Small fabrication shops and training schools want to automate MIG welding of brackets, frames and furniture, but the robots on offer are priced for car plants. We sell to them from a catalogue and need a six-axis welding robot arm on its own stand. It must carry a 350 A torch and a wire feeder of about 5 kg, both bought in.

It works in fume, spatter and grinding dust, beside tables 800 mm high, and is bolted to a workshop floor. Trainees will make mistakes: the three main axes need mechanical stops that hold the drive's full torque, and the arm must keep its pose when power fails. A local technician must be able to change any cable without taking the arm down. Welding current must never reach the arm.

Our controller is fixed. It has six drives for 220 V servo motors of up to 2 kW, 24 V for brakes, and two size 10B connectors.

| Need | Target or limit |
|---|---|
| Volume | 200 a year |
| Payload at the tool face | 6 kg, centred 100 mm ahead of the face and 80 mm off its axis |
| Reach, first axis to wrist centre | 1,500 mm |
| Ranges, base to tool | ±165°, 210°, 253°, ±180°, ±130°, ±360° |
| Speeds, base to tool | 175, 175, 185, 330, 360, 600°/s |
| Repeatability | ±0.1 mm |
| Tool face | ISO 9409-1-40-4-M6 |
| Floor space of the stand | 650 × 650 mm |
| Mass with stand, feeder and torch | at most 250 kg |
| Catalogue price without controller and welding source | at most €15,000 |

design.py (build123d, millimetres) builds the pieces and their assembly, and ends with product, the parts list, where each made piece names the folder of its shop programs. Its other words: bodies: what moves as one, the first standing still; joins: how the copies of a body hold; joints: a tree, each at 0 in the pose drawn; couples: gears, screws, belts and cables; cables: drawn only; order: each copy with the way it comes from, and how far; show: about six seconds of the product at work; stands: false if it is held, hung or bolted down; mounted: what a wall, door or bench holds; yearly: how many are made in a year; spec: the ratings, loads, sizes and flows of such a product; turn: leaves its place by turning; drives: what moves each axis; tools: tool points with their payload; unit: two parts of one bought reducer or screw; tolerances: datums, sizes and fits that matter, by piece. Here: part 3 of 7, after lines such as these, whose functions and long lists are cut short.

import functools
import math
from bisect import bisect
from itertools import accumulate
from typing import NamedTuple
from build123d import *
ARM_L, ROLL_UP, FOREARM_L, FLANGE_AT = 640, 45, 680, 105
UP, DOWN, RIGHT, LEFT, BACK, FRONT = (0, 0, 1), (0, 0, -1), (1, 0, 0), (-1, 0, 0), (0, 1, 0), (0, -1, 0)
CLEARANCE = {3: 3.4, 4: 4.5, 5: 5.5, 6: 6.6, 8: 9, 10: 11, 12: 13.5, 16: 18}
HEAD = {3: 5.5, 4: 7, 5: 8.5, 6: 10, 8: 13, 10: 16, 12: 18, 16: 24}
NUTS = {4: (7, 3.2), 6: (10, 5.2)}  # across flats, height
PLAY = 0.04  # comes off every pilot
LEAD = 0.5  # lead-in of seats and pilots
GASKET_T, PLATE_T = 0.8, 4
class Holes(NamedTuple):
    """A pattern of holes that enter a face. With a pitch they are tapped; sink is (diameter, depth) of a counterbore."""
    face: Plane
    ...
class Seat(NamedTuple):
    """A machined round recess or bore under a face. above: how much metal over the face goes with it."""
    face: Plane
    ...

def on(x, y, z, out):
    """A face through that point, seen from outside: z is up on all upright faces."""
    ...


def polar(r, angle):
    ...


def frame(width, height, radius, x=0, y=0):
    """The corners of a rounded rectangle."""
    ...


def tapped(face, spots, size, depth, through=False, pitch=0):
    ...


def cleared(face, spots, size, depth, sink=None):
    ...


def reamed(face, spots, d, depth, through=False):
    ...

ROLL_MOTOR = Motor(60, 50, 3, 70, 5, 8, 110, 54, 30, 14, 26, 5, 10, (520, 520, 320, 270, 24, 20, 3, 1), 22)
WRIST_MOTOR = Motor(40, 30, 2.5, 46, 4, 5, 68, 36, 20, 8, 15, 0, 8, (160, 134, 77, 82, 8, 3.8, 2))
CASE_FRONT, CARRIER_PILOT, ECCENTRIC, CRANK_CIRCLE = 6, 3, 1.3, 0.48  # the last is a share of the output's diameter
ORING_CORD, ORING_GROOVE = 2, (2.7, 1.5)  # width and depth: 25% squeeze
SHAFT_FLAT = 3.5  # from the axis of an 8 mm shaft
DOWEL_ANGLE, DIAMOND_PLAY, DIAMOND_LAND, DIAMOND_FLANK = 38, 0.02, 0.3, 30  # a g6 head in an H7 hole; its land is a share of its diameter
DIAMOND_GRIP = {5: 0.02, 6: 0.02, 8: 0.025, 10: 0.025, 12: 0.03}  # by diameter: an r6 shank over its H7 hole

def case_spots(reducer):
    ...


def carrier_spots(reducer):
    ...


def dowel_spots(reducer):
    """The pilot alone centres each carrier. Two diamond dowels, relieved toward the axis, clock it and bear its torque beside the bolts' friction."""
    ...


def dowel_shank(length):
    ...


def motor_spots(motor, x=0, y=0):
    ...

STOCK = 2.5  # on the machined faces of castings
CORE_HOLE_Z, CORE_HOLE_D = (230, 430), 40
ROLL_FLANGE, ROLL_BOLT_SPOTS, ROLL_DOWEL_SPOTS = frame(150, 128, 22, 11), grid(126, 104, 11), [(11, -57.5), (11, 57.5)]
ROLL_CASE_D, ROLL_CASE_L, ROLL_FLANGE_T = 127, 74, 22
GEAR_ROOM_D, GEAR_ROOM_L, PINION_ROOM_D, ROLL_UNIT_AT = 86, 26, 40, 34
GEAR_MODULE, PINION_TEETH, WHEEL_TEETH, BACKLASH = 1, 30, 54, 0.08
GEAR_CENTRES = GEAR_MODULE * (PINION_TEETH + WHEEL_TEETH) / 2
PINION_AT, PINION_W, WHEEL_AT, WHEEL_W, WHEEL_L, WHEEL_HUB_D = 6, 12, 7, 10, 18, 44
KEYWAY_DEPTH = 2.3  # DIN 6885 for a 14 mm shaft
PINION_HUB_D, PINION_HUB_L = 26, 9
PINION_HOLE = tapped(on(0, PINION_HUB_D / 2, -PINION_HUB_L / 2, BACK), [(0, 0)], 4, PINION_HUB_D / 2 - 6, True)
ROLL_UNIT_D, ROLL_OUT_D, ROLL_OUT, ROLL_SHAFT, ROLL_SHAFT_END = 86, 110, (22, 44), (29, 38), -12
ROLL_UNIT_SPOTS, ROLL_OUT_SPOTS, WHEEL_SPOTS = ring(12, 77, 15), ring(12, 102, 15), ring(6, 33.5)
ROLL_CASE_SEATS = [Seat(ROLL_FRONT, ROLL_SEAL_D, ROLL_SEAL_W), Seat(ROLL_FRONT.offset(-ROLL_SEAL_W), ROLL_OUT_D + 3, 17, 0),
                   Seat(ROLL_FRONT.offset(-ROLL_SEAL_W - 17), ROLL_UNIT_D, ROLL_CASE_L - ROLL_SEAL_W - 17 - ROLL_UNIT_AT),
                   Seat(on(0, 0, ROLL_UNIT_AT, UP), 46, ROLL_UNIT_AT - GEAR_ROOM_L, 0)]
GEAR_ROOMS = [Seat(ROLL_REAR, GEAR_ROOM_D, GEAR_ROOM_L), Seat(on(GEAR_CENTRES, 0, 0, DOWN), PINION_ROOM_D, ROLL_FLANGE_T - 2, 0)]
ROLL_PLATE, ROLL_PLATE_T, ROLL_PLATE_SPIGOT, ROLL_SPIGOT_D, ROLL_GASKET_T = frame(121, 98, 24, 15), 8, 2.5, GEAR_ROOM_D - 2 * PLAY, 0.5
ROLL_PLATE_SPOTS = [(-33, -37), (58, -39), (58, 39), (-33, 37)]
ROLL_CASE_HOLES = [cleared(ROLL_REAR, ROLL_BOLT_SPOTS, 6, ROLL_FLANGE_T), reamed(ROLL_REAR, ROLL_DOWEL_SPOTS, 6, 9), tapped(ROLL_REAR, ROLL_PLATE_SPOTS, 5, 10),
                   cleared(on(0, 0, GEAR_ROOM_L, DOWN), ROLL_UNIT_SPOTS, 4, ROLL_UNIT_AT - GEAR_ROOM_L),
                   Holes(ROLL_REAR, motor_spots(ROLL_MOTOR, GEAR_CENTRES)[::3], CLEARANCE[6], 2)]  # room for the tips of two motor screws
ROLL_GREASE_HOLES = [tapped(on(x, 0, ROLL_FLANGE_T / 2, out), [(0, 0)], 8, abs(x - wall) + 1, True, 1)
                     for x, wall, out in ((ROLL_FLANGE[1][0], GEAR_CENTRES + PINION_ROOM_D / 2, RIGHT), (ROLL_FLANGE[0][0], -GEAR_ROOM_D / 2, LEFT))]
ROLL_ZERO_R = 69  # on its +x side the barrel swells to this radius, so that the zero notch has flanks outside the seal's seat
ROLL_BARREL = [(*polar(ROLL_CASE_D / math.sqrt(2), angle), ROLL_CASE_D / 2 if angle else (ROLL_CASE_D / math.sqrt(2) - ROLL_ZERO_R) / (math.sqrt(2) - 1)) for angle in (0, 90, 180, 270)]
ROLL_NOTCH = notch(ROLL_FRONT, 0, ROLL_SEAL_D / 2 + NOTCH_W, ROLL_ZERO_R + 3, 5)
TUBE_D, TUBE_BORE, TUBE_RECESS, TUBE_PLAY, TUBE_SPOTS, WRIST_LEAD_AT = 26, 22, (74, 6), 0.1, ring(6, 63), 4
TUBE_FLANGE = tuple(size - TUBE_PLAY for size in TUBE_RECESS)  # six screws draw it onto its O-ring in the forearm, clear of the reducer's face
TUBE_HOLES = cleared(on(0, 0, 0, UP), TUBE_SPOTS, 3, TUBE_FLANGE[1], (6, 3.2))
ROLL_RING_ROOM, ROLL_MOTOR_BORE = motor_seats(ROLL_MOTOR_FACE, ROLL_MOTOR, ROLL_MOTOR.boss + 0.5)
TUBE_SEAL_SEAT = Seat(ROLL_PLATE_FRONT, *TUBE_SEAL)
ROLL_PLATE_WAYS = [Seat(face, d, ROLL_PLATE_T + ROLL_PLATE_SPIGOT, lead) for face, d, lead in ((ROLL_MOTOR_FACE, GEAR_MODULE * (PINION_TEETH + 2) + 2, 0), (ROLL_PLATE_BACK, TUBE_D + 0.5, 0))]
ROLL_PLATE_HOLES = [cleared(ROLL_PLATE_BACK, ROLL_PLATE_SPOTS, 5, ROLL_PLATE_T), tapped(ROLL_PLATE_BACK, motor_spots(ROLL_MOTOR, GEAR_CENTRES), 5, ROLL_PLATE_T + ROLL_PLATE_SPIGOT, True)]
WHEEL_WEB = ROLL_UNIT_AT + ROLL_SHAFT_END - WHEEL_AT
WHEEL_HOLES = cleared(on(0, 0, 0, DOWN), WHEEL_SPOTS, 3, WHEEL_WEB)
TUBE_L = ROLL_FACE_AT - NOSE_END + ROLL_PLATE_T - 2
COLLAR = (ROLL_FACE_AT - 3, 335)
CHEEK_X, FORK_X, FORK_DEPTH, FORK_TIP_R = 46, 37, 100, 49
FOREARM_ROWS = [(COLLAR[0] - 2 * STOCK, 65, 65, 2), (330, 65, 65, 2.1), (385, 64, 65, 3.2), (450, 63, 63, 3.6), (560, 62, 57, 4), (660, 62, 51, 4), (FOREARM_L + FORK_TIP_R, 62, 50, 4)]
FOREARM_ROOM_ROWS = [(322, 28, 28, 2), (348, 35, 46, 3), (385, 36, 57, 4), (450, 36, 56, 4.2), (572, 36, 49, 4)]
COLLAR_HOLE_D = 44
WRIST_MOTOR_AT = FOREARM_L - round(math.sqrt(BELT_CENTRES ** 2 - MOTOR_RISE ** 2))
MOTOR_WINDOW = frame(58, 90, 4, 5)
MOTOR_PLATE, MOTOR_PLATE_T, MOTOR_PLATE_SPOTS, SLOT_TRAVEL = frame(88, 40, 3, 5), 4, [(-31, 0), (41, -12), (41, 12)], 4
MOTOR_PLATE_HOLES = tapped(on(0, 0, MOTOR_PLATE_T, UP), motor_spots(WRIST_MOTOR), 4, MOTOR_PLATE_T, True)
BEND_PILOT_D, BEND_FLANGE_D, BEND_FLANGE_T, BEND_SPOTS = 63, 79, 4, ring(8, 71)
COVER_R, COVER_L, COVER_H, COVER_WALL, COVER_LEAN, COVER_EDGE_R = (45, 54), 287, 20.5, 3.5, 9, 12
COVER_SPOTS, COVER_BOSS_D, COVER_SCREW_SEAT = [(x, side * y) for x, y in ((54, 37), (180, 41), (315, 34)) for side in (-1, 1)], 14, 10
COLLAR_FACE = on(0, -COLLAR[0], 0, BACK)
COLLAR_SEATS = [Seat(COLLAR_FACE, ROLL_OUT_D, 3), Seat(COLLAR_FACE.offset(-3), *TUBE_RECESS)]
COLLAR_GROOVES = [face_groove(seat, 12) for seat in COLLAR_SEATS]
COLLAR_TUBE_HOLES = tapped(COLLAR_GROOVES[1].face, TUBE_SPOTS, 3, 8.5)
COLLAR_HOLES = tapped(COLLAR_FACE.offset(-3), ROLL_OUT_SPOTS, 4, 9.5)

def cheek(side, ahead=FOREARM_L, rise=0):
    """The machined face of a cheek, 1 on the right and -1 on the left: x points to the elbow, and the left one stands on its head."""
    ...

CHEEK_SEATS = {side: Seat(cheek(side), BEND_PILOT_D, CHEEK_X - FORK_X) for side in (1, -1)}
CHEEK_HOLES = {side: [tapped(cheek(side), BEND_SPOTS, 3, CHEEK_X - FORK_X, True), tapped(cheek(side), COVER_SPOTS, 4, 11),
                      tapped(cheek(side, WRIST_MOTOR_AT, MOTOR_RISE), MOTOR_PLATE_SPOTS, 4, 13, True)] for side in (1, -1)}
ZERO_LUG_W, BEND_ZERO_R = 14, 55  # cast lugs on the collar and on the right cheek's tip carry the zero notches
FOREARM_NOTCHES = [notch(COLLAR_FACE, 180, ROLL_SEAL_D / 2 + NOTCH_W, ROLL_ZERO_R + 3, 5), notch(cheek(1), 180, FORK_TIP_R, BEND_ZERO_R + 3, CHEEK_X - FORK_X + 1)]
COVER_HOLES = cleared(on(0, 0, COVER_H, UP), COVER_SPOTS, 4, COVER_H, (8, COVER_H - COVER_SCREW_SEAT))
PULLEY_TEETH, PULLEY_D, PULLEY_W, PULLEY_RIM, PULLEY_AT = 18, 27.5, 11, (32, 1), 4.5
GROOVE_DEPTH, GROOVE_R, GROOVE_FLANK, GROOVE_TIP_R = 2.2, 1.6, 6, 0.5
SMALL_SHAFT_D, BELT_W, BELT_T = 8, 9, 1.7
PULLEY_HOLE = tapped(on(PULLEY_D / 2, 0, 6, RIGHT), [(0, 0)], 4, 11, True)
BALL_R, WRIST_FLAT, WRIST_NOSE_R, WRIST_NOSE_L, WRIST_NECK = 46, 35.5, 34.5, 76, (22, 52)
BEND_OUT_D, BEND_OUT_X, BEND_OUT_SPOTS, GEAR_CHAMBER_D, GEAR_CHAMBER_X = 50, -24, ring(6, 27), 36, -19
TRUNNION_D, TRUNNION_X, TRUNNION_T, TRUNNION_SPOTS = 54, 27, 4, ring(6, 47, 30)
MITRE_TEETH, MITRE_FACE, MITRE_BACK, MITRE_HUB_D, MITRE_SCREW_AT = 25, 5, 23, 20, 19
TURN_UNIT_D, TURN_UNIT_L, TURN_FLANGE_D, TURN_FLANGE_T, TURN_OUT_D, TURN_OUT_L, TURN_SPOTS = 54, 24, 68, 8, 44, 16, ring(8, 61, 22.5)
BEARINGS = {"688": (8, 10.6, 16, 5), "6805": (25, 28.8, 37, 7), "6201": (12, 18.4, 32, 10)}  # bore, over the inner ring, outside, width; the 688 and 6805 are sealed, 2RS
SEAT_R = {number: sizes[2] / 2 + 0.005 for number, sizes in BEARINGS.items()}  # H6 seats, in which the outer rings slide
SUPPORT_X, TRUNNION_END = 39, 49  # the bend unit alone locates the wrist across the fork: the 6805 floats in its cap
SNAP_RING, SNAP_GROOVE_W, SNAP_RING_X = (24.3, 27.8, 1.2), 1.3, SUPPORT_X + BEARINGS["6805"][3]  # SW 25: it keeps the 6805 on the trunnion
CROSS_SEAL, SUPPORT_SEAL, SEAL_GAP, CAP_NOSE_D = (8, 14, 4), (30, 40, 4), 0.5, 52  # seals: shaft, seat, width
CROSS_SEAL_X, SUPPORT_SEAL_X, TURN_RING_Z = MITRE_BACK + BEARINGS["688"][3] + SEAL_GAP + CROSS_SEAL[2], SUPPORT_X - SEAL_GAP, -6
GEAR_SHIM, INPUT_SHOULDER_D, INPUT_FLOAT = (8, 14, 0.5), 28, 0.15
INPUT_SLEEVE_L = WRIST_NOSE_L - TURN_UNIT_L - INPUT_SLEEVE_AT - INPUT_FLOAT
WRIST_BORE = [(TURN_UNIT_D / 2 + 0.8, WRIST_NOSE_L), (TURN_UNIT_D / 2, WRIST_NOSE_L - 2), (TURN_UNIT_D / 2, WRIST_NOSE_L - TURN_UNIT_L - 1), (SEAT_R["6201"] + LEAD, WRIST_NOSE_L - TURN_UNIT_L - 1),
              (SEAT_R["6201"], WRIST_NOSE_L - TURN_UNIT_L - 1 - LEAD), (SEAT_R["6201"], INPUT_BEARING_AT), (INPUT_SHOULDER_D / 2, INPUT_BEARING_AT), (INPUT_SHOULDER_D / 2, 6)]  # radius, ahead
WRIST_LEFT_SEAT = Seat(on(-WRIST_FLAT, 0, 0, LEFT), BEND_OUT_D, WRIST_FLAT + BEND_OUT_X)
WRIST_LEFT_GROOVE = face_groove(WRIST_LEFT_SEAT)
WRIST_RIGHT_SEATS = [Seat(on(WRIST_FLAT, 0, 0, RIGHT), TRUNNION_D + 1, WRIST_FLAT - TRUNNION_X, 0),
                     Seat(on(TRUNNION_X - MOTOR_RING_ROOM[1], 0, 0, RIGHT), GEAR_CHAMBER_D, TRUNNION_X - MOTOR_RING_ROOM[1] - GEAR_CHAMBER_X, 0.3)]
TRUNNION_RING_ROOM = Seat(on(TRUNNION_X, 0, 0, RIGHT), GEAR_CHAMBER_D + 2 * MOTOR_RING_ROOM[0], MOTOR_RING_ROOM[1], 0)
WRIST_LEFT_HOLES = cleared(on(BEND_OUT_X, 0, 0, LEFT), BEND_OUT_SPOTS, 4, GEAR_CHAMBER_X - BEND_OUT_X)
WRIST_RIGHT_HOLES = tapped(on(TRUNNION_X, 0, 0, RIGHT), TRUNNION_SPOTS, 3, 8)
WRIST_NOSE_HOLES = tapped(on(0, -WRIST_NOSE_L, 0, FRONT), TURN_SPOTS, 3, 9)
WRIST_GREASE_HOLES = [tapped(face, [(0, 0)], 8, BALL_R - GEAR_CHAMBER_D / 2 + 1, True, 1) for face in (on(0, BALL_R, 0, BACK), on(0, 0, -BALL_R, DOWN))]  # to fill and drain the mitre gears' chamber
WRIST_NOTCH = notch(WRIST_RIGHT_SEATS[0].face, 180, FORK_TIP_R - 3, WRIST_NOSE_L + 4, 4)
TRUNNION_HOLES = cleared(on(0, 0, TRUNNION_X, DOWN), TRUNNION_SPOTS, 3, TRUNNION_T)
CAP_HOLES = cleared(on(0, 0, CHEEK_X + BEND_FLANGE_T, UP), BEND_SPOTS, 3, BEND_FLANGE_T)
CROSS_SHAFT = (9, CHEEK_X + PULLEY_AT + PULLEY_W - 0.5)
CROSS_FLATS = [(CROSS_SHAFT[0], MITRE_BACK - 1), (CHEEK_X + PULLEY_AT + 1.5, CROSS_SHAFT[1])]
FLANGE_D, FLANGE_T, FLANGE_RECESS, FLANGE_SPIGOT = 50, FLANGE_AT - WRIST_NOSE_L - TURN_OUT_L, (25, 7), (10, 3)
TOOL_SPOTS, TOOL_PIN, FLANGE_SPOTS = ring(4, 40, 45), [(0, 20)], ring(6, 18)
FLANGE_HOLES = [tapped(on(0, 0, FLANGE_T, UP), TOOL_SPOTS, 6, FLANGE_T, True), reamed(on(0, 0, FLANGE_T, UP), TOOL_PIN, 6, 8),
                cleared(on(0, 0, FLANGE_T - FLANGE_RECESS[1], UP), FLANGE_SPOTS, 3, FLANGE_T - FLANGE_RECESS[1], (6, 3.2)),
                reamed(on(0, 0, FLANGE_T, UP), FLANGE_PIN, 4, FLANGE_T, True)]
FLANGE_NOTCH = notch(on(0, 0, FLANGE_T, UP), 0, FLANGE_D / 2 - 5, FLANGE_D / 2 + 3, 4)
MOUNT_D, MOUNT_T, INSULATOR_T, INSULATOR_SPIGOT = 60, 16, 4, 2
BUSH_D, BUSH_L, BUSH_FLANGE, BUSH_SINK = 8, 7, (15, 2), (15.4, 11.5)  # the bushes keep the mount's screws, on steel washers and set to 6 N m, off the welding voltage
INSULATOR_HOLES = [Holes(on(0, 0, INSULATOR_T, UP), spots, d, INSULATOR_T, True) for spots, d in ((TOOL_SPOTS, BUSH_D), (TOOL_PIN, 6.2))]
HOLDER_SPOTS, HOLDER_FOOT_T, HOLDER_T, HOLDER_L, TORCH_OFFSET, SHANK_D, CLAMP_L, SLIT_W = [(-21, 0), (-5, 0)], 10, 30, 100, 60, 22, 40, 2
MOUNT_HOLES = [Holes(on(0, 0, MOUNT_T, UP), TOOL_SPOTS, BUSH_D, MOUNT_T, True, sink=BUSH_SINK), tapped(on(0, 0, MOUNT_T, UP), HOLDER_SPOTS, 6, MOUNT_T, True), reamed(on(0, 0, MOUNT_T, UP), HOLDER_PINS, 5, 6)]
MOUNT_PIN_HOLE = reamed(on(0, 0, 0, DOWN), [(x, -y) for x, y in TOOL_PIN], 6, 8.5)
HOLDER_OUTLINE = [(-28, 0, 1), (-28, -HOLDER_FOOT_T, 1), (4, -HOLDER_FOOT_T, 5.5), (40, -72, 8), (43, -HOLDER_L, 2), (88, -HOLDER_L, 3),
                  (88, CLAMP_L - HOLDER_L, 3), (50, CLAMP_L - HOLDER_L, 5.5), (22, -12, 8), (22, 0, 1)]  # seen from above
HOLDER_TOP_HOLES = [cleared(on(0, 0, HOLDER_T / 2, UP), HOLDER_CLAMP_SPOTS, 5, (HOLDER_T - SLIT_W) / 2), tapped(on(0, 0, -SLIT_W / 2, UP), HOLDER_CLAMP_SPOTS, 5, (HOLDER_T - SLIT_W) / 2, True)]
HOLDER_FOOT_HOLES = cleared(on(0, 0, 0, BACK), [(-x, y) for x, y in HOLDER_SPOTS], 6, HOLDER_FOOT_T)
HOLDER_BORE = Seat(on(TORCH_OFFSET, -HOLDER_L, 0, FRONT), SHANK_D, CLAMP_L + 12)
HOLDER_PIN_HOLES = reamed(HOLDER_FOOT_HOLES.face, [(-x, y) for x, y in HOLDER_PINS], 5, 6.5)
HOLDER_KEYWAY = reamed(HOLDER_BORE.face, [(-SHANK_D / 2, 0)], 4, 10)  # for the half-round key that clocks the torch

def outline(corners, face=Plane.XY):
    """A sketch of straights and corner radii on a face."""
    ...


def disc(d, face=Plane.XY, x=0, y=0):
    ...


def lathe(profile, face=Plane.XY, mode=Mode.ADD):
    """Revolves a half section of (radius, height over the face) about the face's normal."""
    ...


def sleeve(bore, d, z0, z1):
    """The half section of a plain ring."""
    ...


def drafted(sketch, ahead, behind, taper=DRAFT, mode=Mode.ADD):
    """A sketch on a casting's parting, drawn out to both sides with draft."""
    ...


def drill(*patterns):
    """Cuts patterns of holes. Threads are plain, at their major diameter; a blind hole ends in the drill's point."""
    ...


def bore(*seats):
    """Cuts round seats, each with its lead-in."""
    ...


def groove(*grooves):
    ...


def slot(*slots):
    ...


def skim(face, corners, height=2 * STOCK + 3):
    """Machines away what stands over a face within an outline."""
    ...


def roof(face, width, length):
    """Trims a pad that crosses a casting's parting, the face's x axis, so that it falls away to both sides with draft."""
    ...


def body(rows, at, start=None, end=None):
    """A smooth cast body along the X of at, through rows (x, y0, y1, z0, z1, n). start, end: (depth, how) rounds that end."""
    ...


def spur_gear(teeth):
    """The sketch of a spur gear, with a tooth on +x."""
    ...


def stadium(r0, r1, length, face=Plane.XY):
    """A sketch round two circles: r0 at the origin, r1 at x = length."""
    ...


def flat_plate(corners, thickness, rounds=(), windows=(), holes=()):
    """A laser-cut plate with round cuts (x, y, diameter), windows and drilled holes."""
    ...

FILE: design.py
# ---------------------------------------------------------------- roll drive
def make_roll_case():
    with BuildPart() as case:
        extrude(outline(ROLL_FLANGE), ROLL_FLANGE_T)
        extrude(outline(ROLL_BARREL), ROLL_CASE_L)
        bore(*ROLL_CASE_SEATS, *GEAR_ROOMS)
        slot(ROLL_NOTCH)
        drill(*ROLL_CASE_HOLES, *ROLL_GREASE_HOLES)
    return case.part


def make_roll_motor_plate():
    with BuildPart() as plate:
        extrude(outline(ROLL_PLATE), -ROLL_PLATE_T)
        extrude(disc(ROLL_SPIGOT_D), ROLL_PLATE_SPIGOT)
        bore(*ROLL_PLATE_WAYS, TUBE_SEAL_SEAT, ROLL_RING_ROOM, ROLL_MOTOR_BORE)
        drill(*ROLL_PLATE_HOLES)
    return plate.part

def make_roll_gasket():
    with BuildPart() as gasket:
        with BuildSketch():
            add(outline(ROLL_PLATE))
            add(stadium(GEAR_ROOM_D / 2 + 0.2, PINION_ROOM_D / 2 + 0.2, GEAR_CENTRES), mode=Mode.SUBTRACT)
            with Locations(*[(x, -y) for x, y in ROLL_PLATE_SPOTS], *motor_spots(ROLL_MOTOR, GEAR_CENTRES)[::3]):
                Circle(CLEARANCE[5] / 2, mode=Mode.SUBTRACT)
        extrude(amount=ROLL_GASKET_T)
    return gasket.part


def make_roll_pinion():
    r = ROLL_MOTOR.shaft_d / 2
    with BuildPart() as pinion:
        extrude(spur_gear(PINION_TEETH), PINION_W)
        extrude(disc(PINION_HUB_D), -PINION_HUB_L)
        lathe([(0, -PINION_HUB_L), (r + LEAD, -PINION_HUB_L), (r, LEAD - PINION_HUB_L), (r, PINION_W), (0, PINION_W)], mode=Mode.SUBTRACT)
        extrude(outline(frame(r + KEYWAY_DEPTH, ROLL_MOTOR.key, 0, (r + KEYWAY_DEPTH) / 2)), PINION_W, both=True, mode=Mode.SUBTRACT)
        drill(PINION_HOLE)
    return pinion.part


WHEEL_BORE = [(ROLL_SHAFT[1] / 2 + LEAD, WHEEL_L), (ROLL_SHAFT[1] / 2, WHEEL_L - LEAD), (ROLL_SHAFT[1] / 2, WHEEL_WEB), (TUBE_D / 2 + 0.75, WHEEL_WEB), (TUBE_D / 2 + 0.75, 0)]


def make_roll_wheel():
    with BuildPart() as wheel:
        extrude(spur_gear(WHEEL_TEETH), WHEEL_W)
        extrude(disc(WHEEL_HUB_D), WHEEL_L)
        lathe([(0, WHEEL_L), *WHEEL_BORE, (0, 0)], mode=Mode.SUBTRACT)
        drill(WHEEL_HOLES)
    return wheel.part


# Turned pieces: the outside from the +z end down, and the bore likewise, as (radius, z)
TUBE_OUTSIDE = [(TUBE_D / 2 - LEAD, TUBE_L), (TUBE_D / 2, TUBE_L - LEAD), (TUBE_D / 2, 0), (TUBE_FLANGE[0] / 2, 0), (TUBE_FLANGE[0] / 2, -TUBE_FLANGE[1])]
TUBE_INSIDE = [(TUBE_BORE / 2 + 0.8, TUBE_L), (TUBE_BORE / 2, TUBE_L - 0.8), (TUBE_BORE / 2, 1 - TUBE_FLANGE[1]), (TUBE_BORE / 2 + 1, -TUBE_FLANGE[1])]


def turned_piece(outside, inside=None, holes=()):
    with BuildPart() as piece:
        lathe(outside + (inside or [(0, outside[0][1]), (0, outside[-1][1])])[::-1])
        drill(*holes)
    return piece.part


def make_roll_tube():
    return turned_piece(TUBE_OUTSIDE, TUBE_INSIDE, [TUBE_HOLES])


# ---------------------------------------------------------------- forearm
FOREARM_PLANE = Plane((0, 0, 0), FRONT, UP)  # it parts at the height of its axis


@functools.cache
def forearm_skin():
    far, high = -FOREARM_L - 80, 70
    with BuildPart() as forearm:
        add(body([(ahead, -w, w, -h, h, n) for ahead, w, h, n in FOREARM_ROWS], FOREARM_PLANE, end=(FORK_TIP_R, "barrel")))
        for lug in (frame(20, 24, 3, ROLL_ZERO_R - 10, -COLLAR[0] - 9), frame(20, 20, 3, CHEEK_X - 3, 10 - FOREARM_L - BEND_ZERO_R)):
            drafted(outline(lug), ZERO_LUG_W / 2, ZERO_LUG_W / 2)
        roof(Plane(COLLAR_FACE.offset(STOCK + 1.5).origin, RIGHT, BACK), 140, 140)
        root = FORK_DEPTH - FOREARM_L
        drafted(outline([(-FORK_X, root, 10), (-FORK_X, far), (FORK_X, far), (FORK_X, root, 10)]), high, high, -1, Mode.SUBTRACT)
        for side in (1, -1):
            x, y = side * (CHEEK_X + STOCK + 0.5), -COLLAR[1] - STOCK - 0.5
            drafted(outline([(x, y, 3), (x, far), (side * 90, far), (side * 90, y)]), high, high, -1, Mode.SUBTRACT)
    return forearm.part


@functools.cache
def forearm_core():
    """The room for the two wrist motors, open to the collar and under both covers."""
    with BuildPart() as core:
        add(body([(ahead, -w, w, -h, h, n) for ahead, w, h, n in FOREARM_ROOM_ROWS], FOREARM_PLANE))
        extrude(disc(COLLAR_HOLE_D, COLLAR_FACE.offset(35)), -65)
        extrude(outline(MOTOR_WINDOW, on(0, -WRIST_MOTOR_AT, 0, RIGHT)), CHEEK_X + 30, both=True)
    return core.part


CHEEK_PAD = frame(480, 160, 0, FOREARM_L - COLLAR[1] - 240)


def make_forearm():
    with BuildPart() as forearm:
        add(forearm_skin())
        add(forearm_core(), mode=Mode.SUBTRACT)
        skim(COLLAR_FACE, frame(160, 160, 0))
        bore(*COLLAR_SEATS)
        groove(*COLLAR_GROOVES)
        drill(COLLAR_HOLES, COLLAR_TUBE_HOLES)
        for side in (1, -1):
            skim(cheek(side), CHEEK_PAD, 25)
            bore(CHEEK_SEATS[side])
            drill(*CHEEK_HOLES[side])
        slot(*FOREARM_NOTCHES)
    return forearm.part


COVER_GROWN, COVER_RIM = STOCK * math.tan(math.radians(COVER_LEAN)), Plane.XY.offset(-STOCK)


def cover_boss(x, y, face=Location()):
    """A sketch round a screw of the cover that runs out into the nearest wall."""
    outward = math.degrees(math.atan2(y, max(x - COVER_L, 0)))
    return stadium(COVER_BOSS_D / 2, COVER_BOSS_D / 2 + 4, 12, face * Pos(x, y) * Rot(0, 0, outward))


@functools.cache
def cover_skin():
    """x runs from the wrist axis toward the elbow."""
    with BuildPart() as cover:
        extrude(stadium(*(r + COVER_GROWN for r in COVER_R), COVER_L, COVER_RIM), COVER_H + STOCK, taper=COVER_LEAN)
        fillet(cover.faces().sort_by(Axis.Z)[-1].edges(), COVER_EDGE_R)
    return cover.part


@functools.cache
def cover_core():
    """The room for the belt."""
    with BuildPart() as room:
        extrude(stadium(*(r + COVER_GROWN - COVER_WALL for r in COVER_R), COVER_L, COVER_RIM), COVER_H + STOCK - COVER_WALL, taper=COVER_LEAN)
        fillet(room.faces().sort_by(Axis.Z)[-1].edges(), COVER_EDGE_R - COVER_WALL)
        for x, y in COVER_SPOTS:
            extrude(cover_boss(x, y, COVER_RIM.location), COVER_H + STOCK, taper=-2, mode=Mode.SUBTRACT)
    return room.part


def make_belt_cover():
    with BuildPart() as cover:
        add(cover_skin())
        add(cover_core(), mode=Mode.SUBTRACT)
        skim(on(0, 0, 0, DOWN), frame(800, 140, 0))
        drill(COVER_HOLES)
    return cover.part


def make_cover_gasket():
    with BuildPart() as gasket:
        with BuildSketch():
            add(stadium(*COVER_R, COVER_L))
            with BuildSketch(mode=Mode.SUBTRACT):
                add(stadium(*(r - COVER_WALL - 0.5 for r in COVER_R), COVER_L))
                add([cover_boss(x, y) for x, y in COVER_SPOTS], mode=Mode.SUBTRACT)
            with Locations(*COVER_SPOTS):
                Circle(CLEARANCE[4] / 2, mode=Mode.SUBTRACT)
        extrude(amount=GASKET_T)
    return gasket.part


WRIST_MOTOR_PLATE = dict(corners=MOTOR_PLATE, thickness=MOTOR_PLATE_T, rounds=[(0, 0, WRIST_MOTOR.pilot + 0.4)], holes=[MOTOR_PLATE_HOLES],
                         windows=[frame(CLEARANCE[4] + SLOT_TRAVEL, CLEARANCE[4], CLEARANCE[4] / 2, x, y) for x, y in MOTOR_PLATE_SPOTS])


def make_wrist_motor_plate():
    return flat_plate(**WRIST_MOTOR_PLATE)


PULLEY_OUTSIDE = [(PULLEY_D / 2 - 0.3, PULLEY_W), (PULLEY_D / 2, PULLEY_W - 0.3), (PULLEY_D / 2, PULLEY_RIM[1]), (PULLEY_RIM[0] / 2, PULLEY_RIM[1]), (PULLEY_RIM[0] / 2, 0)]
PULLEY_INSIDE = [(SMALL_SHAFT_D / 2 + 0.3, PULLEY_W), (SMALL_SHAFT_D / 2, PULLEY_W - 0.3), (SMALL_SHAFT_D / 2, 0.3), (SMALL_SHAFT_D / 2 + 0.3, 0)]


def groove_side():
    """The +y side of the groove on +x: the centre of its root, the two ends of its flank, the centre of its tip, and where that meets the rim."""
    root, outward, across = Vector(PULLEY_D / 2 - GROOVE_DEPTH + GROOVE_R, 0), Vector(*polar(1, GROOVE_FLANK)), Vector(*polar(1, GROOVE_FLANK + 90))
    start = root + across * (GROOVE_R + GROOVE_TIP_R)
    tip = start + outward * (math.sqrt((PULLEY_D / 2 - GROOVE_TIP_R) ** 2 - start.dot(across) ** 2) - start.dot(outward))
    return root, root + across * GROOVE_R, tip - across * GROOVE_TIP_R, tip, tip.normalized() * (PULLEY_D / 2)


def make_pulley():
    root, low, high, _, rim = groove_side()
    with BuildSketch() as gap:
        with BuildLine():
            RadiusArc(root - Vector(GROOVE_R, 0), low, GROOVE_R)
            Line(low, high)
            RadiusArc(high, rim, -GROOVE_TIP_R)
            Polyline(rim, 1.1 * rim, (1.1 * rim.X, 0))
            mirror(about=Plane.XZ)
        make_face()
    with BuildPart() as pulley:
        lathe(PULLEY_OUTSIDE + PULLEY_INSIDE[::-1])
        with BuildSketch(Plane.XY.offset(PULLEY_RIM[1])):
            with PolarLocations(0, PULLEY_TEETH):
                add(gap.sketch)
        extrude(amount=PULLEY_W, mode=Mode.SUBTRACT)
        drill(PULLEY_HOLE)
    return pulley.part


# ---------------------------------------------------------------- wrist
BALL_SHOULDER = (math.sqrt(BALL_R ** 2 - WRIST_NECK[0] ** 2), WRIST_NECK[0])
WRIST_NOSE = [(WRIST_NOSE_R - LEAD, WRIST_NOSE_L), (WRIST_NOSE_R, WRIST_NOSE_L - LEAD), (WRIST_NOSE_R, WRIST_NECK[1]), BALL_SHOULDER]


def make_wrist_body():
    with BuildPart() as wrist:
        with BuildSketch():
            with BuildLine():
                Polyline([(0, -WRIST_NOSE_L)] + [(r, -ahead) for r, ahead in WRIST_NOSE])
                ThreePointArc((BALL_SHOULDER[0], -BALL_SHOULDER[1]), (BALL_R, 0), (0, BALL_R))
                Line((0, BALL_R), (0, -WRIST_NOSE_L))
            make_face()
        revolve(axis=Axis.Y)
        lathe([(0, WRIST_NOSE_L), *WRIST_BORE, (0, WRIST_BORE[-1][1])], on(0, 0, 0, FRONT), Mode.SUBTRACT)
        for seat in (WRIST_LEFT_SEAT, WRIST_RIGHT_SEATS[0]):
            skim(seat.face, frame(120, 120, 0), BALL_R)
        bore(WRIST_LEFT_SEAT, *WRIST_RIGHT_SEATS, TRUNNION_RING_ROOM)
        groove(WRIST_LEFT_GROOVE)
        slot(WRIST_NOTCH)
        drill(WRIST_LEFT_HOLES, WRIST_RIGHT_HOLES, WRIST_NOSE_HOLES, *WRIST_GREASE_HOLES)
    return wrist.part


# Trunnion, cap and cross shaft: z is the distance from the wrist centre
TRUNNION_JOURNAL, CROSS_JOURNAL = 12.505, 4.003  # radii, ground to k5
TRUNNION_OUTSIDE = [(12, TRUNNION_END), (TRUNNION_JOURNAL, TRUNNION_END - LEAD), (TRUNNION_JOURNAL, SUPPORT_X), (14.25, SUPPORT_X), (SUPPORT_SEAL[0] / 2, SUPPORT_X - 1.3), (SUPPORT_SEAL[0] / 2, TRUNNION_X + TRUNNION_T),
                    (TRUNNION_D / 2, TRUNNION_X + TRUNNION_T), (TRUNNION_D / 2, TRUNNION_X), (GEAR_CHAMBER_D / 2 - PLAY / 2, TRUNNION_X), (GEAR_CHAMBER_D / 2 - PLAY / 2, MITRE_BACK + LEAD), (GEAR_CHAMBER_D / 2 - LEAD, MITRE_BACK)]
TRUNNION_WAY_D = 12
TRUNNION_INSIDE = [(8.3, TRUNNION_END), (SEAT_R["688"], TRUNNION_END - 0.3), (SEAT_R["688"], TRUNNION_END - 5), (CROSS_SEAL[1] / 2, TRUNNION_END - 5), (TRUNNION_WAY_D / 2, TRUNNION_END - 6),
                   (TRUNNION_WAY_D / 2, CROSS_SEAL_X), (CROSS_SEAL[1] / 2, CROSS_SEAL_X), (CROSS_SEAL[1] / 2, MITRE_BACK + 5 + LEAD), (CROSS_SEAL[1] / 2 + 0.2, MITRE_BACK + 5),
                   (SEAT_R["688"], MITRE_BACK + 5), (SEAT_R["688"], MITRE_BACK + 0.3), (8.3, MITRE_BACK)]
CAP_NOSE_X = SUPPORT_SEAL_X - SUPPORT_SEAL[2]
CAP_OUTSIDE = [(BEND_FLANGE_D / 2 - LEAD, CHEEK_X + BEND_FLANGE_T), (BEND_FLANGE_D / 2, CHEEK_X + BEND_FLANGE_T - LEAD), (BEND_FLANGE_D / 2, CHEEK_X), (BEND_PILOT_D / 2 - PLAY / 2, CHEEK_X),
               (BEND_PILOT_D / 2 - PLAY / 2, FORK_X + LEAD), (BEND_PILOT_D / 2 - LEAD, FORK_X), (CAP_NOSE_D / 2, FORK_X), (CAP_NOSE_D / 2, CAP_NOSE_X + LEAD), (CAP_NOSE_D / 2 - LEAD, CAP_NOSE_X)]
CAP_INSIDE = [(SEAT_R["6805"] + LEAD, CHEEK_X + BEND_FLANGE_T), (SEAT_R["6805"], CHEEK_X + BEND_FLANGE_T - LEAD), (SEAT_R["6805"], SUPPORT_SEAL_X), (SUPPORT_SEAL[1] / 2, SUPPORT_SEAL_X),
              (SUPPORT_SEAL[1] / 2, CAP_NOSE_X + LEAD), (SUPPORT_SEAL[1] / 2 + 0.3, CAP_NOSE_X)]
CROSS_OUTSIDE = [(3.6, CROSS_SHAFT[1]), (3.99, CROSS_SHAFT[1] - 0.4), (3.99, CHEEK_X + PULLEY_AT), (5.25, CHEEK_X + PULLEY_AT), (5.25, TRUNNION_END),
                 (CROSS_JOURNAL, TRUNNION_END), (CROSS_JOURNAL, MITRE_BACK), (3.99, MITRE_BACK - 0.5), (3.99, CROSS_SHAFT[0] + 0.4), (3.6, CROSS_SHAFT[0])]


def make_trunnion():
    with BuildPart() as trunnion:
        lathe(TRUNNION_OUTSIDE + TRUNNION_INSIDE[::-1])
        lathe(sleeve(*SNAP_RING[:2], SNAP_RING_X, SNAP_RING_X + SNAP_GROOVE_W), mode=Mode.SUBTRACT)
        drill(TRUNNION_HOLES)
    return trunnion.part


INPUT_SLEEVE_R = BEARINGS["6201"][2] / 2 - PLAY
INPUT_SLEEVE_OUTSIDE = [(INPUT_SLEEVE_R - 0.3, INPUT_SLEEVE_L), (INPUT_SLEEVE_R, INPUT_SLEEVE_L - 0.3), (INPUT_SLEEVE_R, 0.3), (INPUT_SLEEVE_R - 0.3, 0)]


def make_bearing_sleeve():
    return turned_piece(INPUT_SLEEVE_OUTSIDE, [(INPUT_SHOULDER_D / 2, INPUT_SLEEVE_L), (INPUT_SHOULDER_D / 2, 0)])


def make_bearing_cap():
    return turned_piece(CAP_OUTSIDE, CAP_INSIDE, [CAP_HOLES])


def flatten(z0, z1):
    """The flat for a set screw, on the +x side of an 8 mm shaft."""
    extrude(outline(frame(2, 8, 0, SHAFT_FLAT + 1), Plane.XY.offset(z0)), z1 - z0, mode=Mode.SUBTRACT)


def make_cross_shaft():
    with BuildPart() as shaft:
        lathe([(0, CROSS_SHAFT[1]), *CROSS_OUTSIDE, (0, CROSS_SHAFT[0])])
        for z0, z1 in CROSS_FLATS:
            flatten(z0, z1)
    return shaft.part


FLANGE_OUTSIDE = [(FLANGE_D / 2 - LEAD, FLANGE_T), (FLANGE_D / 2, FLANGE_T - LEAD), (FLANGE_D / 2, 0), (FLANGE_SPIGOT[0] / 2 - PLAY / 2, 0),
                  (FLANGE_SPIGOT[0] / 2 - PLAY / 2, LEAD - FLANGE_SPIGOT[1]), (FLANGE_SPIGOT[0] / 2 - LEAD, -FLANGE_SPIGOT[1])]
FLANGE_SEAT = Seat(on(0, 0, FLANGE_T, UP), *FLANGE_RECESS)


def make_tool_flange():
    with BuildPart() as flange:
        lathe([(0, FLANGE_T), *FLANGE_OUTSIDE, (0, -FLANGE_SPIGOT[1])])
        bore(FLANGE_SEAT)
        slot(FLANGE_NOTCH)
        drill(*FLANGE_HOLES)
    return flange.part


# ---------------------------------------------------------------- torch mount
SPIGOT_R = FLANGE_RECESS[0] / 2 - PLAY
INSULATOR_OUTSIDE = [(SPIGOT_R - LEAD, INSULATOR_T + INSULATOR_SPIGOT), (SPIGOT_R, INSULATOR_T + INSULATOR_SPIGOT - LEAD), (SPIGOT_R, INSULATOR_T), (MOUNT_D / 2, INSULATOR_T),
                     (MOUNT_D / 2, 0), (SPIGOT_R, 0), (SPIGOT_R, LEAD - INSULATOR_SPIGOT), (SPIGOT_R - LEAD, -INSULATOR_SPIGOT)]
MOUNT_OUTSIDE = [(MOUNT_D / 2 - 1, MOUNT_T), (MOUNT_D / 2, MOUNT_T - 1), (MOUNT_D / 2, 0)]
MOUNT_SEAT = Seat(on(0, 0, 0, DOWN), FLANGE_RECESS[0], INSULATOR_SPIGOT + 0.5)


def make_insulating_disc():
    return turned_piece(INSULATOR_OUTSIDE, holes=INSULATOR_HOLES)


def make_torch_mount():
    with BuildPart() as mount:
        lathe([(0, MOUNT_T), *MOUNT_OUTSIDE, (0, 0)])
        bore(MOUNT_SEAT)
        drill(*MOUNT_HOLES, MOUNT_PIN_HOLE)
    return mount.part


def make_torch_holder():
    with BuildPart() as holder:
        extrude(outline(HOLDER_OUTLINE), HOLDER_T / 2, both=True)
        bore(HOLDER_BORE)
        extrude(outline(frame(40, HOLDER_L, 0, TORCH_OFFSET + 20, CLAMP_L - HOLDER_L)), SLIT_W / 2, both=True, mode=Mode.SUBTRACT)
        drill(*HOLDER_TOP_HOLES, HOLDER_FOOT_HOLES, HOLDER_PIN_HOLES, HOLDER_KEYWAY)
    return holder.part


# ---------------------------------------------------------------- standard parts
def hexagon(flats, face=Plane.XY):
    return outline([polar(flats / math.sqrt(3), 60 * k) for k in range(6)], face)


@functools.cache
def make_cap_screw(size, length):
    """ISO 4762"""
    r, head, tip = size / 2, HEAD[size] / 2, min(0.12 * size, 0.6)
    with BuildPart() as screw:
        lathe([(0, size), (head - 0.09 * size, size), (head, 0.9 * size), (head, 0), (r, 0), (r, tip - length), (r - tip, -length), (0, -length)])
        extrude(hexagon({3: 2.5, 4: 3, 5: 4, 6: 5, 8: 6, 10: 8, 12: 10, 16: 14}[size], Plane.XY.offset(size)), -0.55 * size, mode=Mode.SUBTRACT)
    return screw.part


@functools.cache
def make_set_screw(size, length):
    """ISO 4026"""
    with BuildPart() as screw:
        lathe([(0, 0), (size / 2, 0), (size / 2, 0.12 * size - length), (0.38 * size, -length), (0, -length)])
        extrude(hexagon(size / 2), -0.4 * length, mode=Mode.SUBTRACT)
    return screw.part


def make_dowel(d, length):
    """ISO 2338"""
    return turned_piece([(0.4 * d, length), (d / 2, length - 0.1 * d), (d / 2, 0.1 * d), (0.4 * d, 0)])


def make_diamond_dowel(d, length, play=DIAMOND_PLAY):
    """A round r6 shank under a head that bears only on two lands, toward +y and -y."""
    shank, r, land = dowel_shank(length), (d - play) / 2, DIAMOND_LAND * d / 2
    shank_r, root = (d + DIAMOND_GRIP[d]) / 2, math.sqrt(r ** 2 - land ** 2)
    ridge = land + root * math.tan(math.radians(DIAMOND_FLANK))
    with BuildPart() as dowel:
        lathe([(0, 0), (0.4 * d, 0), (shank_r, 0.1 * d), (shank_r, shank), (r, shank), (r, length - 0.1 * d), (0.4 * d, length), (0, length)])
        for side in (1, -1):
            relief = [(land, root), (ridge, 0), (land, -root), (land, -d), (d, -d), (d, d), (land, d)]
            extrude(outline([(side * x, y) for x, y in relief], Plane.XY.offset(shank)), length, mode=Mode.SUBTRACT)
    return dowel.part


def make_ring(inside, d, height):
    """A washer, a spacer or one ring of a bearing."""
    with BuildPart() as plain:
        lathe(sleeve(inside, d, 0, height))
    return plain.part


def make_inner_ring(number):
    inside, shoulder, _, width = BEARINGS[number]
    return make_ring(inside, shoulder, width)


def make_outer_ring(number):
    _, shoulder, d, width = BEARINGS[number]
    return make_ring(shoulder + 0.1, d, width)


def oring_bore(pilot):
    return pilot - 2 * ORING_GROOVE[1]


def make_oring(inside, cord=ORING_CORD):
    with BuildPart() as oring:
        Torus((inside + cord) / 2, cord / 2)
    return oring.part


def make_lip_seal(shaft, d, width):
    """Its open side, with the lip, looks to +z."""
    r, wall = shaft / 2, min(1.4, (d - shaft) / 8)
    heel = min(1, 0.7 * wall)
    with BuildPart() as seal:
        lathe([(r + heel, 0), (d / 2, 0), (d / 2, width), (d / 2 - wall, width), (d / 2 - wall, wall), (r + heel + wall, wall), (r + wall, width - 1), (r - 0.15, width - 1), (r - 0.15, width - 2), (r + heel, wall)])
    return seal.part


def make_pressed_seal(shaft, seat, width):
    """Its rubber rim is 0.3 over the seat."""
    return make_lip_seal(shaft, seat + 0.3, width)


def make_snap_ring():
    inside, d, t = SNAP_RING
    with BuildPart() as snap:
        lathe(sleeve(inside, d, 0, t))
        extrude(outline(frame(d, 3, 0, d / 2)), t, mode=Mode.SUBTRACT)
    return snap.part


def make_grease_nipple():
    """DIN 71412 A, M8 x 1"""
    with BuildPart() as nipple:
        lathe([(0, -6), (4, -6), (4, 0), (2.4, 4), (2.4, 6), (3.25, 8), (2.2, 10.5), (0, 10.5)])
        extrude(hexagon(9), 3.5)
    return nipple.part


def make_grease_plug():
    """DIN 908, M8 x 1"""
    with BuildPart() as plug:
        lathe([(0, -8), (4, -8), (4, 0), (6, 0), (6, 3), (0, 3)])
        extrude(hexagon(4, Plane.XY.offset(3)), -4, mode=Mode.SUBTRACT)
    return plug.part


def make_drain_plug():
    """DIN 906, M8 x 1"""
    return make_set_screw(8, 8)


def make_core_plug():
    """A rubber-covered end cover, 0.3 over its bore."""
    r = CORE_HOLE_D / 2 + 0.15
    with BuildPart() as plug:
        lathe([(0, 0), (r, 0), (r, -6.2), (r - 0.6, -7), (r - 2, -7), (r - 2, -2), (0, -2)])
    return plug.part


def make_nut(size):
    """ISO 4032"""
    flats, height = NUTS[size]
    with BuildPart() as nut:
        extrude(hexagon(flats), height)
        lathe([(size / 2, 0), (flats / 2, 0), (flats / 2 + 1, 0.8), (flats / 2 + 1, height - 0.8), (flats / 2, height), (size / 2, height)], mode=Mode.INTERSECT)
    return nut.part


LUG_T, LUG_END = 1, (17, 0, 2.4)
TUBE_FITTING_L = 16


def make_ring_lug():
    with BuildPart() as lug:
        extrude(stadium(6, 2, LUG_END[0] - 6), LUG_T)
        extrude(disc(4.4, on(*LUG_END, RIGHT)), -8)
        extrude(disc(6.4), LUG_T, mode=Mode.SUBTRACT)
    return lug.part


def make_insulating_bush():
    (flange, t), r = BUSH_FLANGE, BUSH_D / 2 - 0.05
    return turned_piece([(flange / 2, t), (flange / 2, 0), (r, 0), (r, -BUSH_L)], [(3.1, t), (3.1, -BUSH_L)])


def make_buffer(d, length, stud):
    """Polyurethane on a steel plate with a stud; it is struck on its end."""
    return turned_piece([(d / 2 - 2, length), (d / 2, length - 2), (d / 2, 0), (stud / 2, 0), (stud / 2, -stud)])


def make_tube_fitting():
    """M8 x 1, for a 6 mm grease tube"""
    with BuildPart() as fitting:
        lathe([(0, -6), (4, -6), (4, 0), (5, 0), (5, TUBE_FITTING_L), (0, TUBE_FITTING_L)])
        extrude(hexagon(12), 5)
        drill(Holes(on(0, 0, TUBE_FITTING_L, UP), [(0, 0)], 4, TUBE_FITTING_L + 6, True))
    return fitting.part


# ---------------------------------------------------------------- servo motors
def ball_bearing(inside, d, width):
    """Both rings with their row of balls, inside a bought unit."""
    r0, r1, race = inside / 2, d / 2, (d - inside) / 7
    with BuildPart() as bearing:
        with BuildSketch(Plane.XZ):
            with Locations((r0 + race / 2, width / 2), (r1 - race / 2, width / 2)):
                Rectangle(race, width)
            with Locations(((r0 + r1) / 2, width / 2)):
                Circle(min(0.3 * (r1 - r0), 0.45 * width))
        revolve(axis=Axis.Z)
    return bearing.part


def motor_rooms(motor):
    """The bore, the bearings' width, and from where to where stator and brake lie."""
    width = round(0.5 * motor.shaft_d)
    return 0.8 * motor.side, width, (-0.62 * motor.body, -width - 3), (width + 2 - motor.body, -0.68 * motor.body)


def socket_places(motor):
    """Along the case and above it: the power socket, which also feeds the brake, then the encoder's."""
    if motor.side < 80:
        return [(-motor.body + 3 * motor.plug_d, 0), (-motor.body + motor.plug_d, 0)]
    return [(60 - motor.body, 11), (16 - motor.body, 15 + motor.plug_d)]


def make_motor_case(motor):
    room, width, stator, brake = motor_rooms(motor)
    notch, back = HEAD[motor.screw] / 2 + 1, -motor.body - motor.cap
    corner = motor.pcd / math.sqrt(8) - notch
    with BuildPart() as case:
        extrude(outline(frame(motor.side, motor.side, motor.side / 14)), -motor.body)
        lathe([(0, motor.boss), (motor.pilot / 2 - LEAD, motor.boss), (motor.pilot / 2 - PLAY / 2, motor.boss - LEAD), (motor.pilot / 2 - PLAY / 2, 0), (0, 0)])
        extrude(outline(frame(motor.cap_d, motor.cap_d, motor.cap_d / 4), Plane.XY.offset(-motor.body)), -motor.cap)
        fillet(case.faces().sort_by(Axis.Z)[0].edges(), motor.cap_d / 10)
        with Locations([Rot(0, 0, 90 * k) for k in range(4)]):
            add(Solid.extrude(outline(frame(30, 30, notch, corner + 15, corner + 15), Plane.XY.offset(-motor.flange)), Vector(0, 0, back)), mode=Mode.SUBTRACT)
        for z, height in socket_places(motor):
            if height:
                extrude(disc(motor.plug_d, on(motor.side / 2, 0, z, RIGHT)), height)
        seat, shaft, cap = motor.shaft_d, motor.shaft_d / 2 + 0.3, 0.4 * motor.cap_d
        lathe([(0, motor.boss), (shaft, motor.boss), (shaft, -1), (seat, -1), (seat, -1 - width), (room / 2, -1 - width), (room / 2, brake[0] - 1), (seat, brake[0] - 1), (seat, 1 - motor.body),
               (shaft, 1 - motor.body), (shaft, -motor.body - 1), (cap, -motor.body - 1), (cap, back + 3), (0, back + 3)], mode=Mode.SUBTRACT)
        if motor.seal_d:
            bore(Seat(on(0, 0, motor.boss, UP), motor.seal_d, motor.boss, 0))
        drill(cleared(on(0, 0, 0, UP), motor_spots(motor), motor.screw, motor.flange))
    return case.part

def make_motor_seal(motor):
    """It keeps the gears' grease out of bearing, brake and encoder."""
    return make_lip_seal(motor.shaft_d, motor.seal_d, motor.boss)


def make_motor_stator(motor):
    room, _, (z0, z1), _ = motor_rooms(motor)
    head, r, gap = 0.12 * (z1 - z0), room / 2, 0.22 * motor.side + 0.5
    return turned_piece([(r - 2, z1), (r - 2, z1 - head), (r, z1 - head), (r, z0 + head), (r - 2, z0 + head), (r - 2, z0)], [(gap, z1), (gap, z0)])


def make_motor_rotor(motor):
    _, _, (z0, z1), _ = motor_rooms(motor)
    head, r, magnets, back = 0.12 * (z1 - z0), motor.shaft_d / 2, 0.22 * motor.side, -motor.body - 0.6 * motor.cap
    with BuildPart() as rotor:
        lathe([(0, motor.shaft), (r - LEAD, motor.shaft), (r, motor.shaft - LEAD), (r, z1 - head), (magnets, z1 - head), (magnets, z0 + head), (r, z0 + head), (r, back), (0, back)])
        if motor.key:
            extrude(outline(frame(r + 2, motor.key - PLAY, 0, (r + 2) / 2), Plane.XY.offset(motor.shaft - 2)), -0.45 * motor.shaft)
        else:
            flatten(motor.boss + 3, motor.shaft)
    return rotor.part


def make_motor_brake(motor):
    room, _, _, (z0, z1) = motor_rooms(motor)
    r, hub, third = room / 2, motor.shaft_d / 2 + 0.5, (z1 - z0) / 3
    return turned_piece([(r - 2, z1), (r - 2, z1 - 0.3 * third), (r - 5, z1 - 0.3 * third), (r - 5, z1 - 0.7 * third), (r, z1 - 0.7 * third), (r, z0)], [(hub, z1), (hub, z0)])


def make_motor_encoder(motor):
    r, hub, z = 0.3 * motor.cap_d, motor.shaft_d / 2 + 0.1, -motor.body - 1
    return turned_piece([(r, z), (r, z - 0.7 * motor.cap)], [(hub, z), (hub, z - 0.7 * motor.cap)])


def make_motor_bearing(motor):
    return ball_bearing(motor.shaft_d + 0.04, 2 * motor.shaft_d, motor_rooms(motor)[1])


def plug_length(motor):
    return 42 if motor.side >= 80 else 0.9 * motor.plug_d


def make_motor_plug(motor):
    """A keyed plug, standing on z = 0. Those of the large motors are angled toward +x and can be turned; a small one's lead leaves it toward -y."""
    d, length = motor.plug_d, plug_length(motor)
    with BuildPart() as plug:
        if motor.side < 80:
            extrude(outline(frame(d, 1.3 * d, 1)), length)
        else:
            extrude(outline(frame(d, d, 3)), d)
            lathe([(0, 0), (0.42 * d, 0), (0.42 * d, 16), (d / 2, 16), (d / 2, 30), (0.4 * d, 32), (0.36 * d, length), (0, length)], on(0, 0, d / 2, RIGHT))
    return plug.part


# ---------------------------------------------------------------- cycloidal reducers (pins and teeth are left off
def reducer_rooms(reducer):
    """The case's bore radius, the main bearings' width, from where to where the discs lie, and the cranks' distance and radius."""
    width = round(0.15 * reducer.length)
    return reducer.output / 2 + 6, width, (13 + width, reducer.length - 3 - width), CRANK_CIRCLE * reducer.output / 2, 0.065 * reducer.output


def make_reducer_case(reducer):
    inner, width, (z0, z1), _, _ = reducer_rooms(reducer)
    r, (f0, f1), end = reducer.pilot / 2 - PLAY / 2, reducer.flange, reducer.length - 2
    with BuildPart() as case:
        lathe([(inner, CASE_FRONT), (r, CASE_FRONT), (r, f0), (reducer.outside / 2 - LEAD, f0), (reducer.outside / 2, f0 + LEAD), (reducer.outside / 2, f1 - 1), (reducer.outside / 2 - 1, f1), (r, f1),
               (r, end - LEAD), (r - LEAD, end), (inner, end), (inner, z1), (inner - 3, z1), (inner - 3, z0), (inner, z0)])
        lathe(sleeve(oring_bore(reducer.pilot), reducer.pilot + 1, f1 + 6 - ORING_GROOVE[0] / 2, f1 + 6 + ORING_GROOVE[0] / 2), mode=Mode.SUBTRACT)
        drill(cleared(on(0, 0, f1, UP), case_spots(reducer), reducer.screw, f1 - f0))
    return case.part


def carrier_threads(reducer):
    return tapped(on(0, 0, 0, DOWN), carrier_spots(reducer), reducer.bolt, 1.5 * reducer.bolt + 4)


def make_reducer_carrier(reducer):
    inner, width, (z0, z1), cranks, journal = reducer_rooms(reducer)
    r, seat, end = reducer.output / 2 - PLAY / 2, inner - width - PLAY / 2, reducer.length
    with BuildPart() as carrier:
        lathe([(0, 0), (r - LEAD, 0), (r, LEAD), (r, 13), (seat, 13), (seat, z0), (0, z0)])
        lathe([(0, z1), (seat, z1), (seat, end - 3), (seat + 3, end - 3), (seat + 3, end), (0, end)])
        for x, y in carrier_spots(reducer):
            extrude(disc(reducer.bolt + 10, Plane.XY.offset(z0), x, y), z1 - z0)
        for side in (1, -1):
            extrude(disc(1.5 * cranks + 2, x=side * cranks), 11, mode=Mode.SUBTRACT)
            extrude(disc(2 * journal, x=side * cranks), end, mode=Mode.SUBTRACT)
        lathe([(0, 0), (cranks / 4 + 1, 0), (cranks / 4 + 1, z1), (16.5, z1), (16.5, end), (0, end)], mode=Mode.SUBTRACT)
        drill(cleared(on(0, 0, end, UP), carrier_spots(reducer), reducer.bolt, end, (HEAD[reducer.bolt] + 1, 14)) if reducer.through else carrier_threads(reducer),
              reamed(on(0, 0, 0, DOWN), [(x, -y) for x, y in dowel_spots(reducer)], reducer.dowel[0], reducer.dowel[1] / 2 + 2))
    return carrier.part


def disc_width(reducer):
    z0, z1 = reducer_rooms(reducer)[2]
    return (z1 - z0) / 2 - 1


def make_cycloid_disc(reducer):
    """The second disc is the first, turned by half a turn."""
    inner, _, _, cranks, journal = reducer_rooms(reducer)
    with BuildPart() as cycloid:
        with BuildSketch():
            with Locations((0, ECCENTRIC)):
                Circle(inner - 3.2 - ECCENTRIC)
                Circle(cranks / 4 + 3, mode=Mode.SUBTRACT)
                with Locations((cranks, 0), (-cranks, 0)):
                    Circle(journal + 2, mode=Mode.SUBTRACT)
                with Locations(*carrier_spots(reducer)):
                    Circle(reducer.bolt / 2 + 5.5 + ECCENTRIC, mode=Mode.SUBTRACT)
        extrude(amount=disc_width(reducer))
    return cycloid.part


def make_crankshaft(reducer):
    _, _, (z0, _), cranks, journal = reducer_rooms(reducer)
    width = disc_width(reducer)
    with BuildPart() as crank:
        lathe([(0, 2), (0.75 * cranks, 2), (0.75 * cranks, 10), (journal, 10), (journal, reducer.length - 4), (0, reducer.length - 4)])
        for k, side in enumerate((1, -1)):
            extrude(disc(2 * journal + 4, Plane.XY.offset(z0 + 0.5 + k * (width + 1)), 0, side * ECCENTRIC), width)
    return crank.part


def make_main_bearing(reducer):
    inner, width = reducer_rooms(reducer)[:2]
    return ball_bearing(2 * (inner - width), 2 * inner, width)


def input_gear_thread(reducer, motor):
    """For the set screw that holds the gear on its key."""
    return tapped(on(0, motor.shaft_d / 2 + 5.5, reducer.motor_at - 0.6 * motor.shaft, BACK), [(0, 0)], 5, 6.5, True)


def make_input_gear(reducer, motor):
    pinion, r, tip, mouth = reducer_rooms(reducer)[3] / 4 - 0.1, motor.shaft_d / 2, reducer.motor_at - motor.shaft, reducer.motor_at - motor.boss - 2
    with BuildPart() as gear:
        lathe([(0, 1.5), (pinion, 1.5), (pinion, 12), (pinion - 1, 12), (pinion - 1, tip - 3), (r + 5.5, tip - 3), (r + 5.5, mouth), (r + LEAD, mouth), (r, mouth - LEAD), (r, tip), (0, tip)])
        extrude(outline(frame(r + 2.8, motor.key, 0, (r + 2.8) / 2), Plane.XY.offset(tip)), mouth - tip, mode=Mode.SUBTRACT)
        drill(input_gear_thread(reducer, motor))
    return gear.part


# ---------------------------------------------------------------- strain wave units (teeth are left off
RACES = {"roll": (43.15, 29, 4), "bend": (25.15, 6.1, 2.4), "turn": (22.15, 3.8, 3)}  # radius, z and half diagonal of the crossed rollers
ROLL_UNIT_THREADS = tapped(on(0, 0, 0, DOWN), ROLL_UNIT_SPOTS, 4, 10)
ROLL_SHAFT_THREADS = tapped(on(0, 0, ROLL_SHAFT_END, DOWN), WHEEL_SPOTS, 3, 7)
BEND_OUT_THREADS = tapped(on(0, 0, CHEEK_X + BEND_OUT_X, UP), BEND_OUT_SPOTS, 4, 9)
TURN_OUT_THREADS = tapped(on(0, 0, TURN_OUT_L, UP), FLANGE_SPOTS, 3, 8)
# Through the turn unit's output an anvil backs the input shaft while the 6201 is pressed on; a taper plug then shuts the grease in
TURN_PILOT_Z, TURN_FLOOR_Z = TURN_OUT_L - FLANGE_SPIGOT[1] - 1, 2
TURN_ANVIL_WAY = tapped(on(0, 0, TURN_PILOT_Z, UP), [(0, 0)], 8, TURN_PILOT_Z - TURN_FLOOR_Z, True, 1)
MITRE_THREAD = tapped(on(MITRE_HUB_D / 2, 0, MITRE_SCREW_AT, RIGHT), [(0, 0)], 3, MITRE_HUB_D / 2 - 3, True)
BEND_HUB_Z = 9


def race(unit, play=0.0):
    r, z, half = RACES[unit]
    return [(r + dr * (half + play), z + dz * (half + play)) for dr, dz in ((1, 0), (0, 1), (-1, 0), (0, -1))]


def make_crossed_rollers(unit):
    with BuildPart() as rollers:
        lathe(race(unit))
    return rollers.part


def with_race(unit, profile, *holes, play=0.0):
    with BuildPart() as member:
        lathe(profile)
        lathe(race(unit, play), mode=Mode.SUBTRACT)
        drill(*holes)
    return member.part


def make_roll_circular_spline():
    r, shaft = ROLL_UNIT_D / 2 - PLAY / 2, ROLL_SHAFT[1] / 2 + PLAY / 2
    return with_race("roll", [(shaft, 0), (r - LEAD, 0), (r, LEAD), (r, 36), (32, 36), (32, 6), (shaft, 6)], ROLL_UNIT_THREADS)
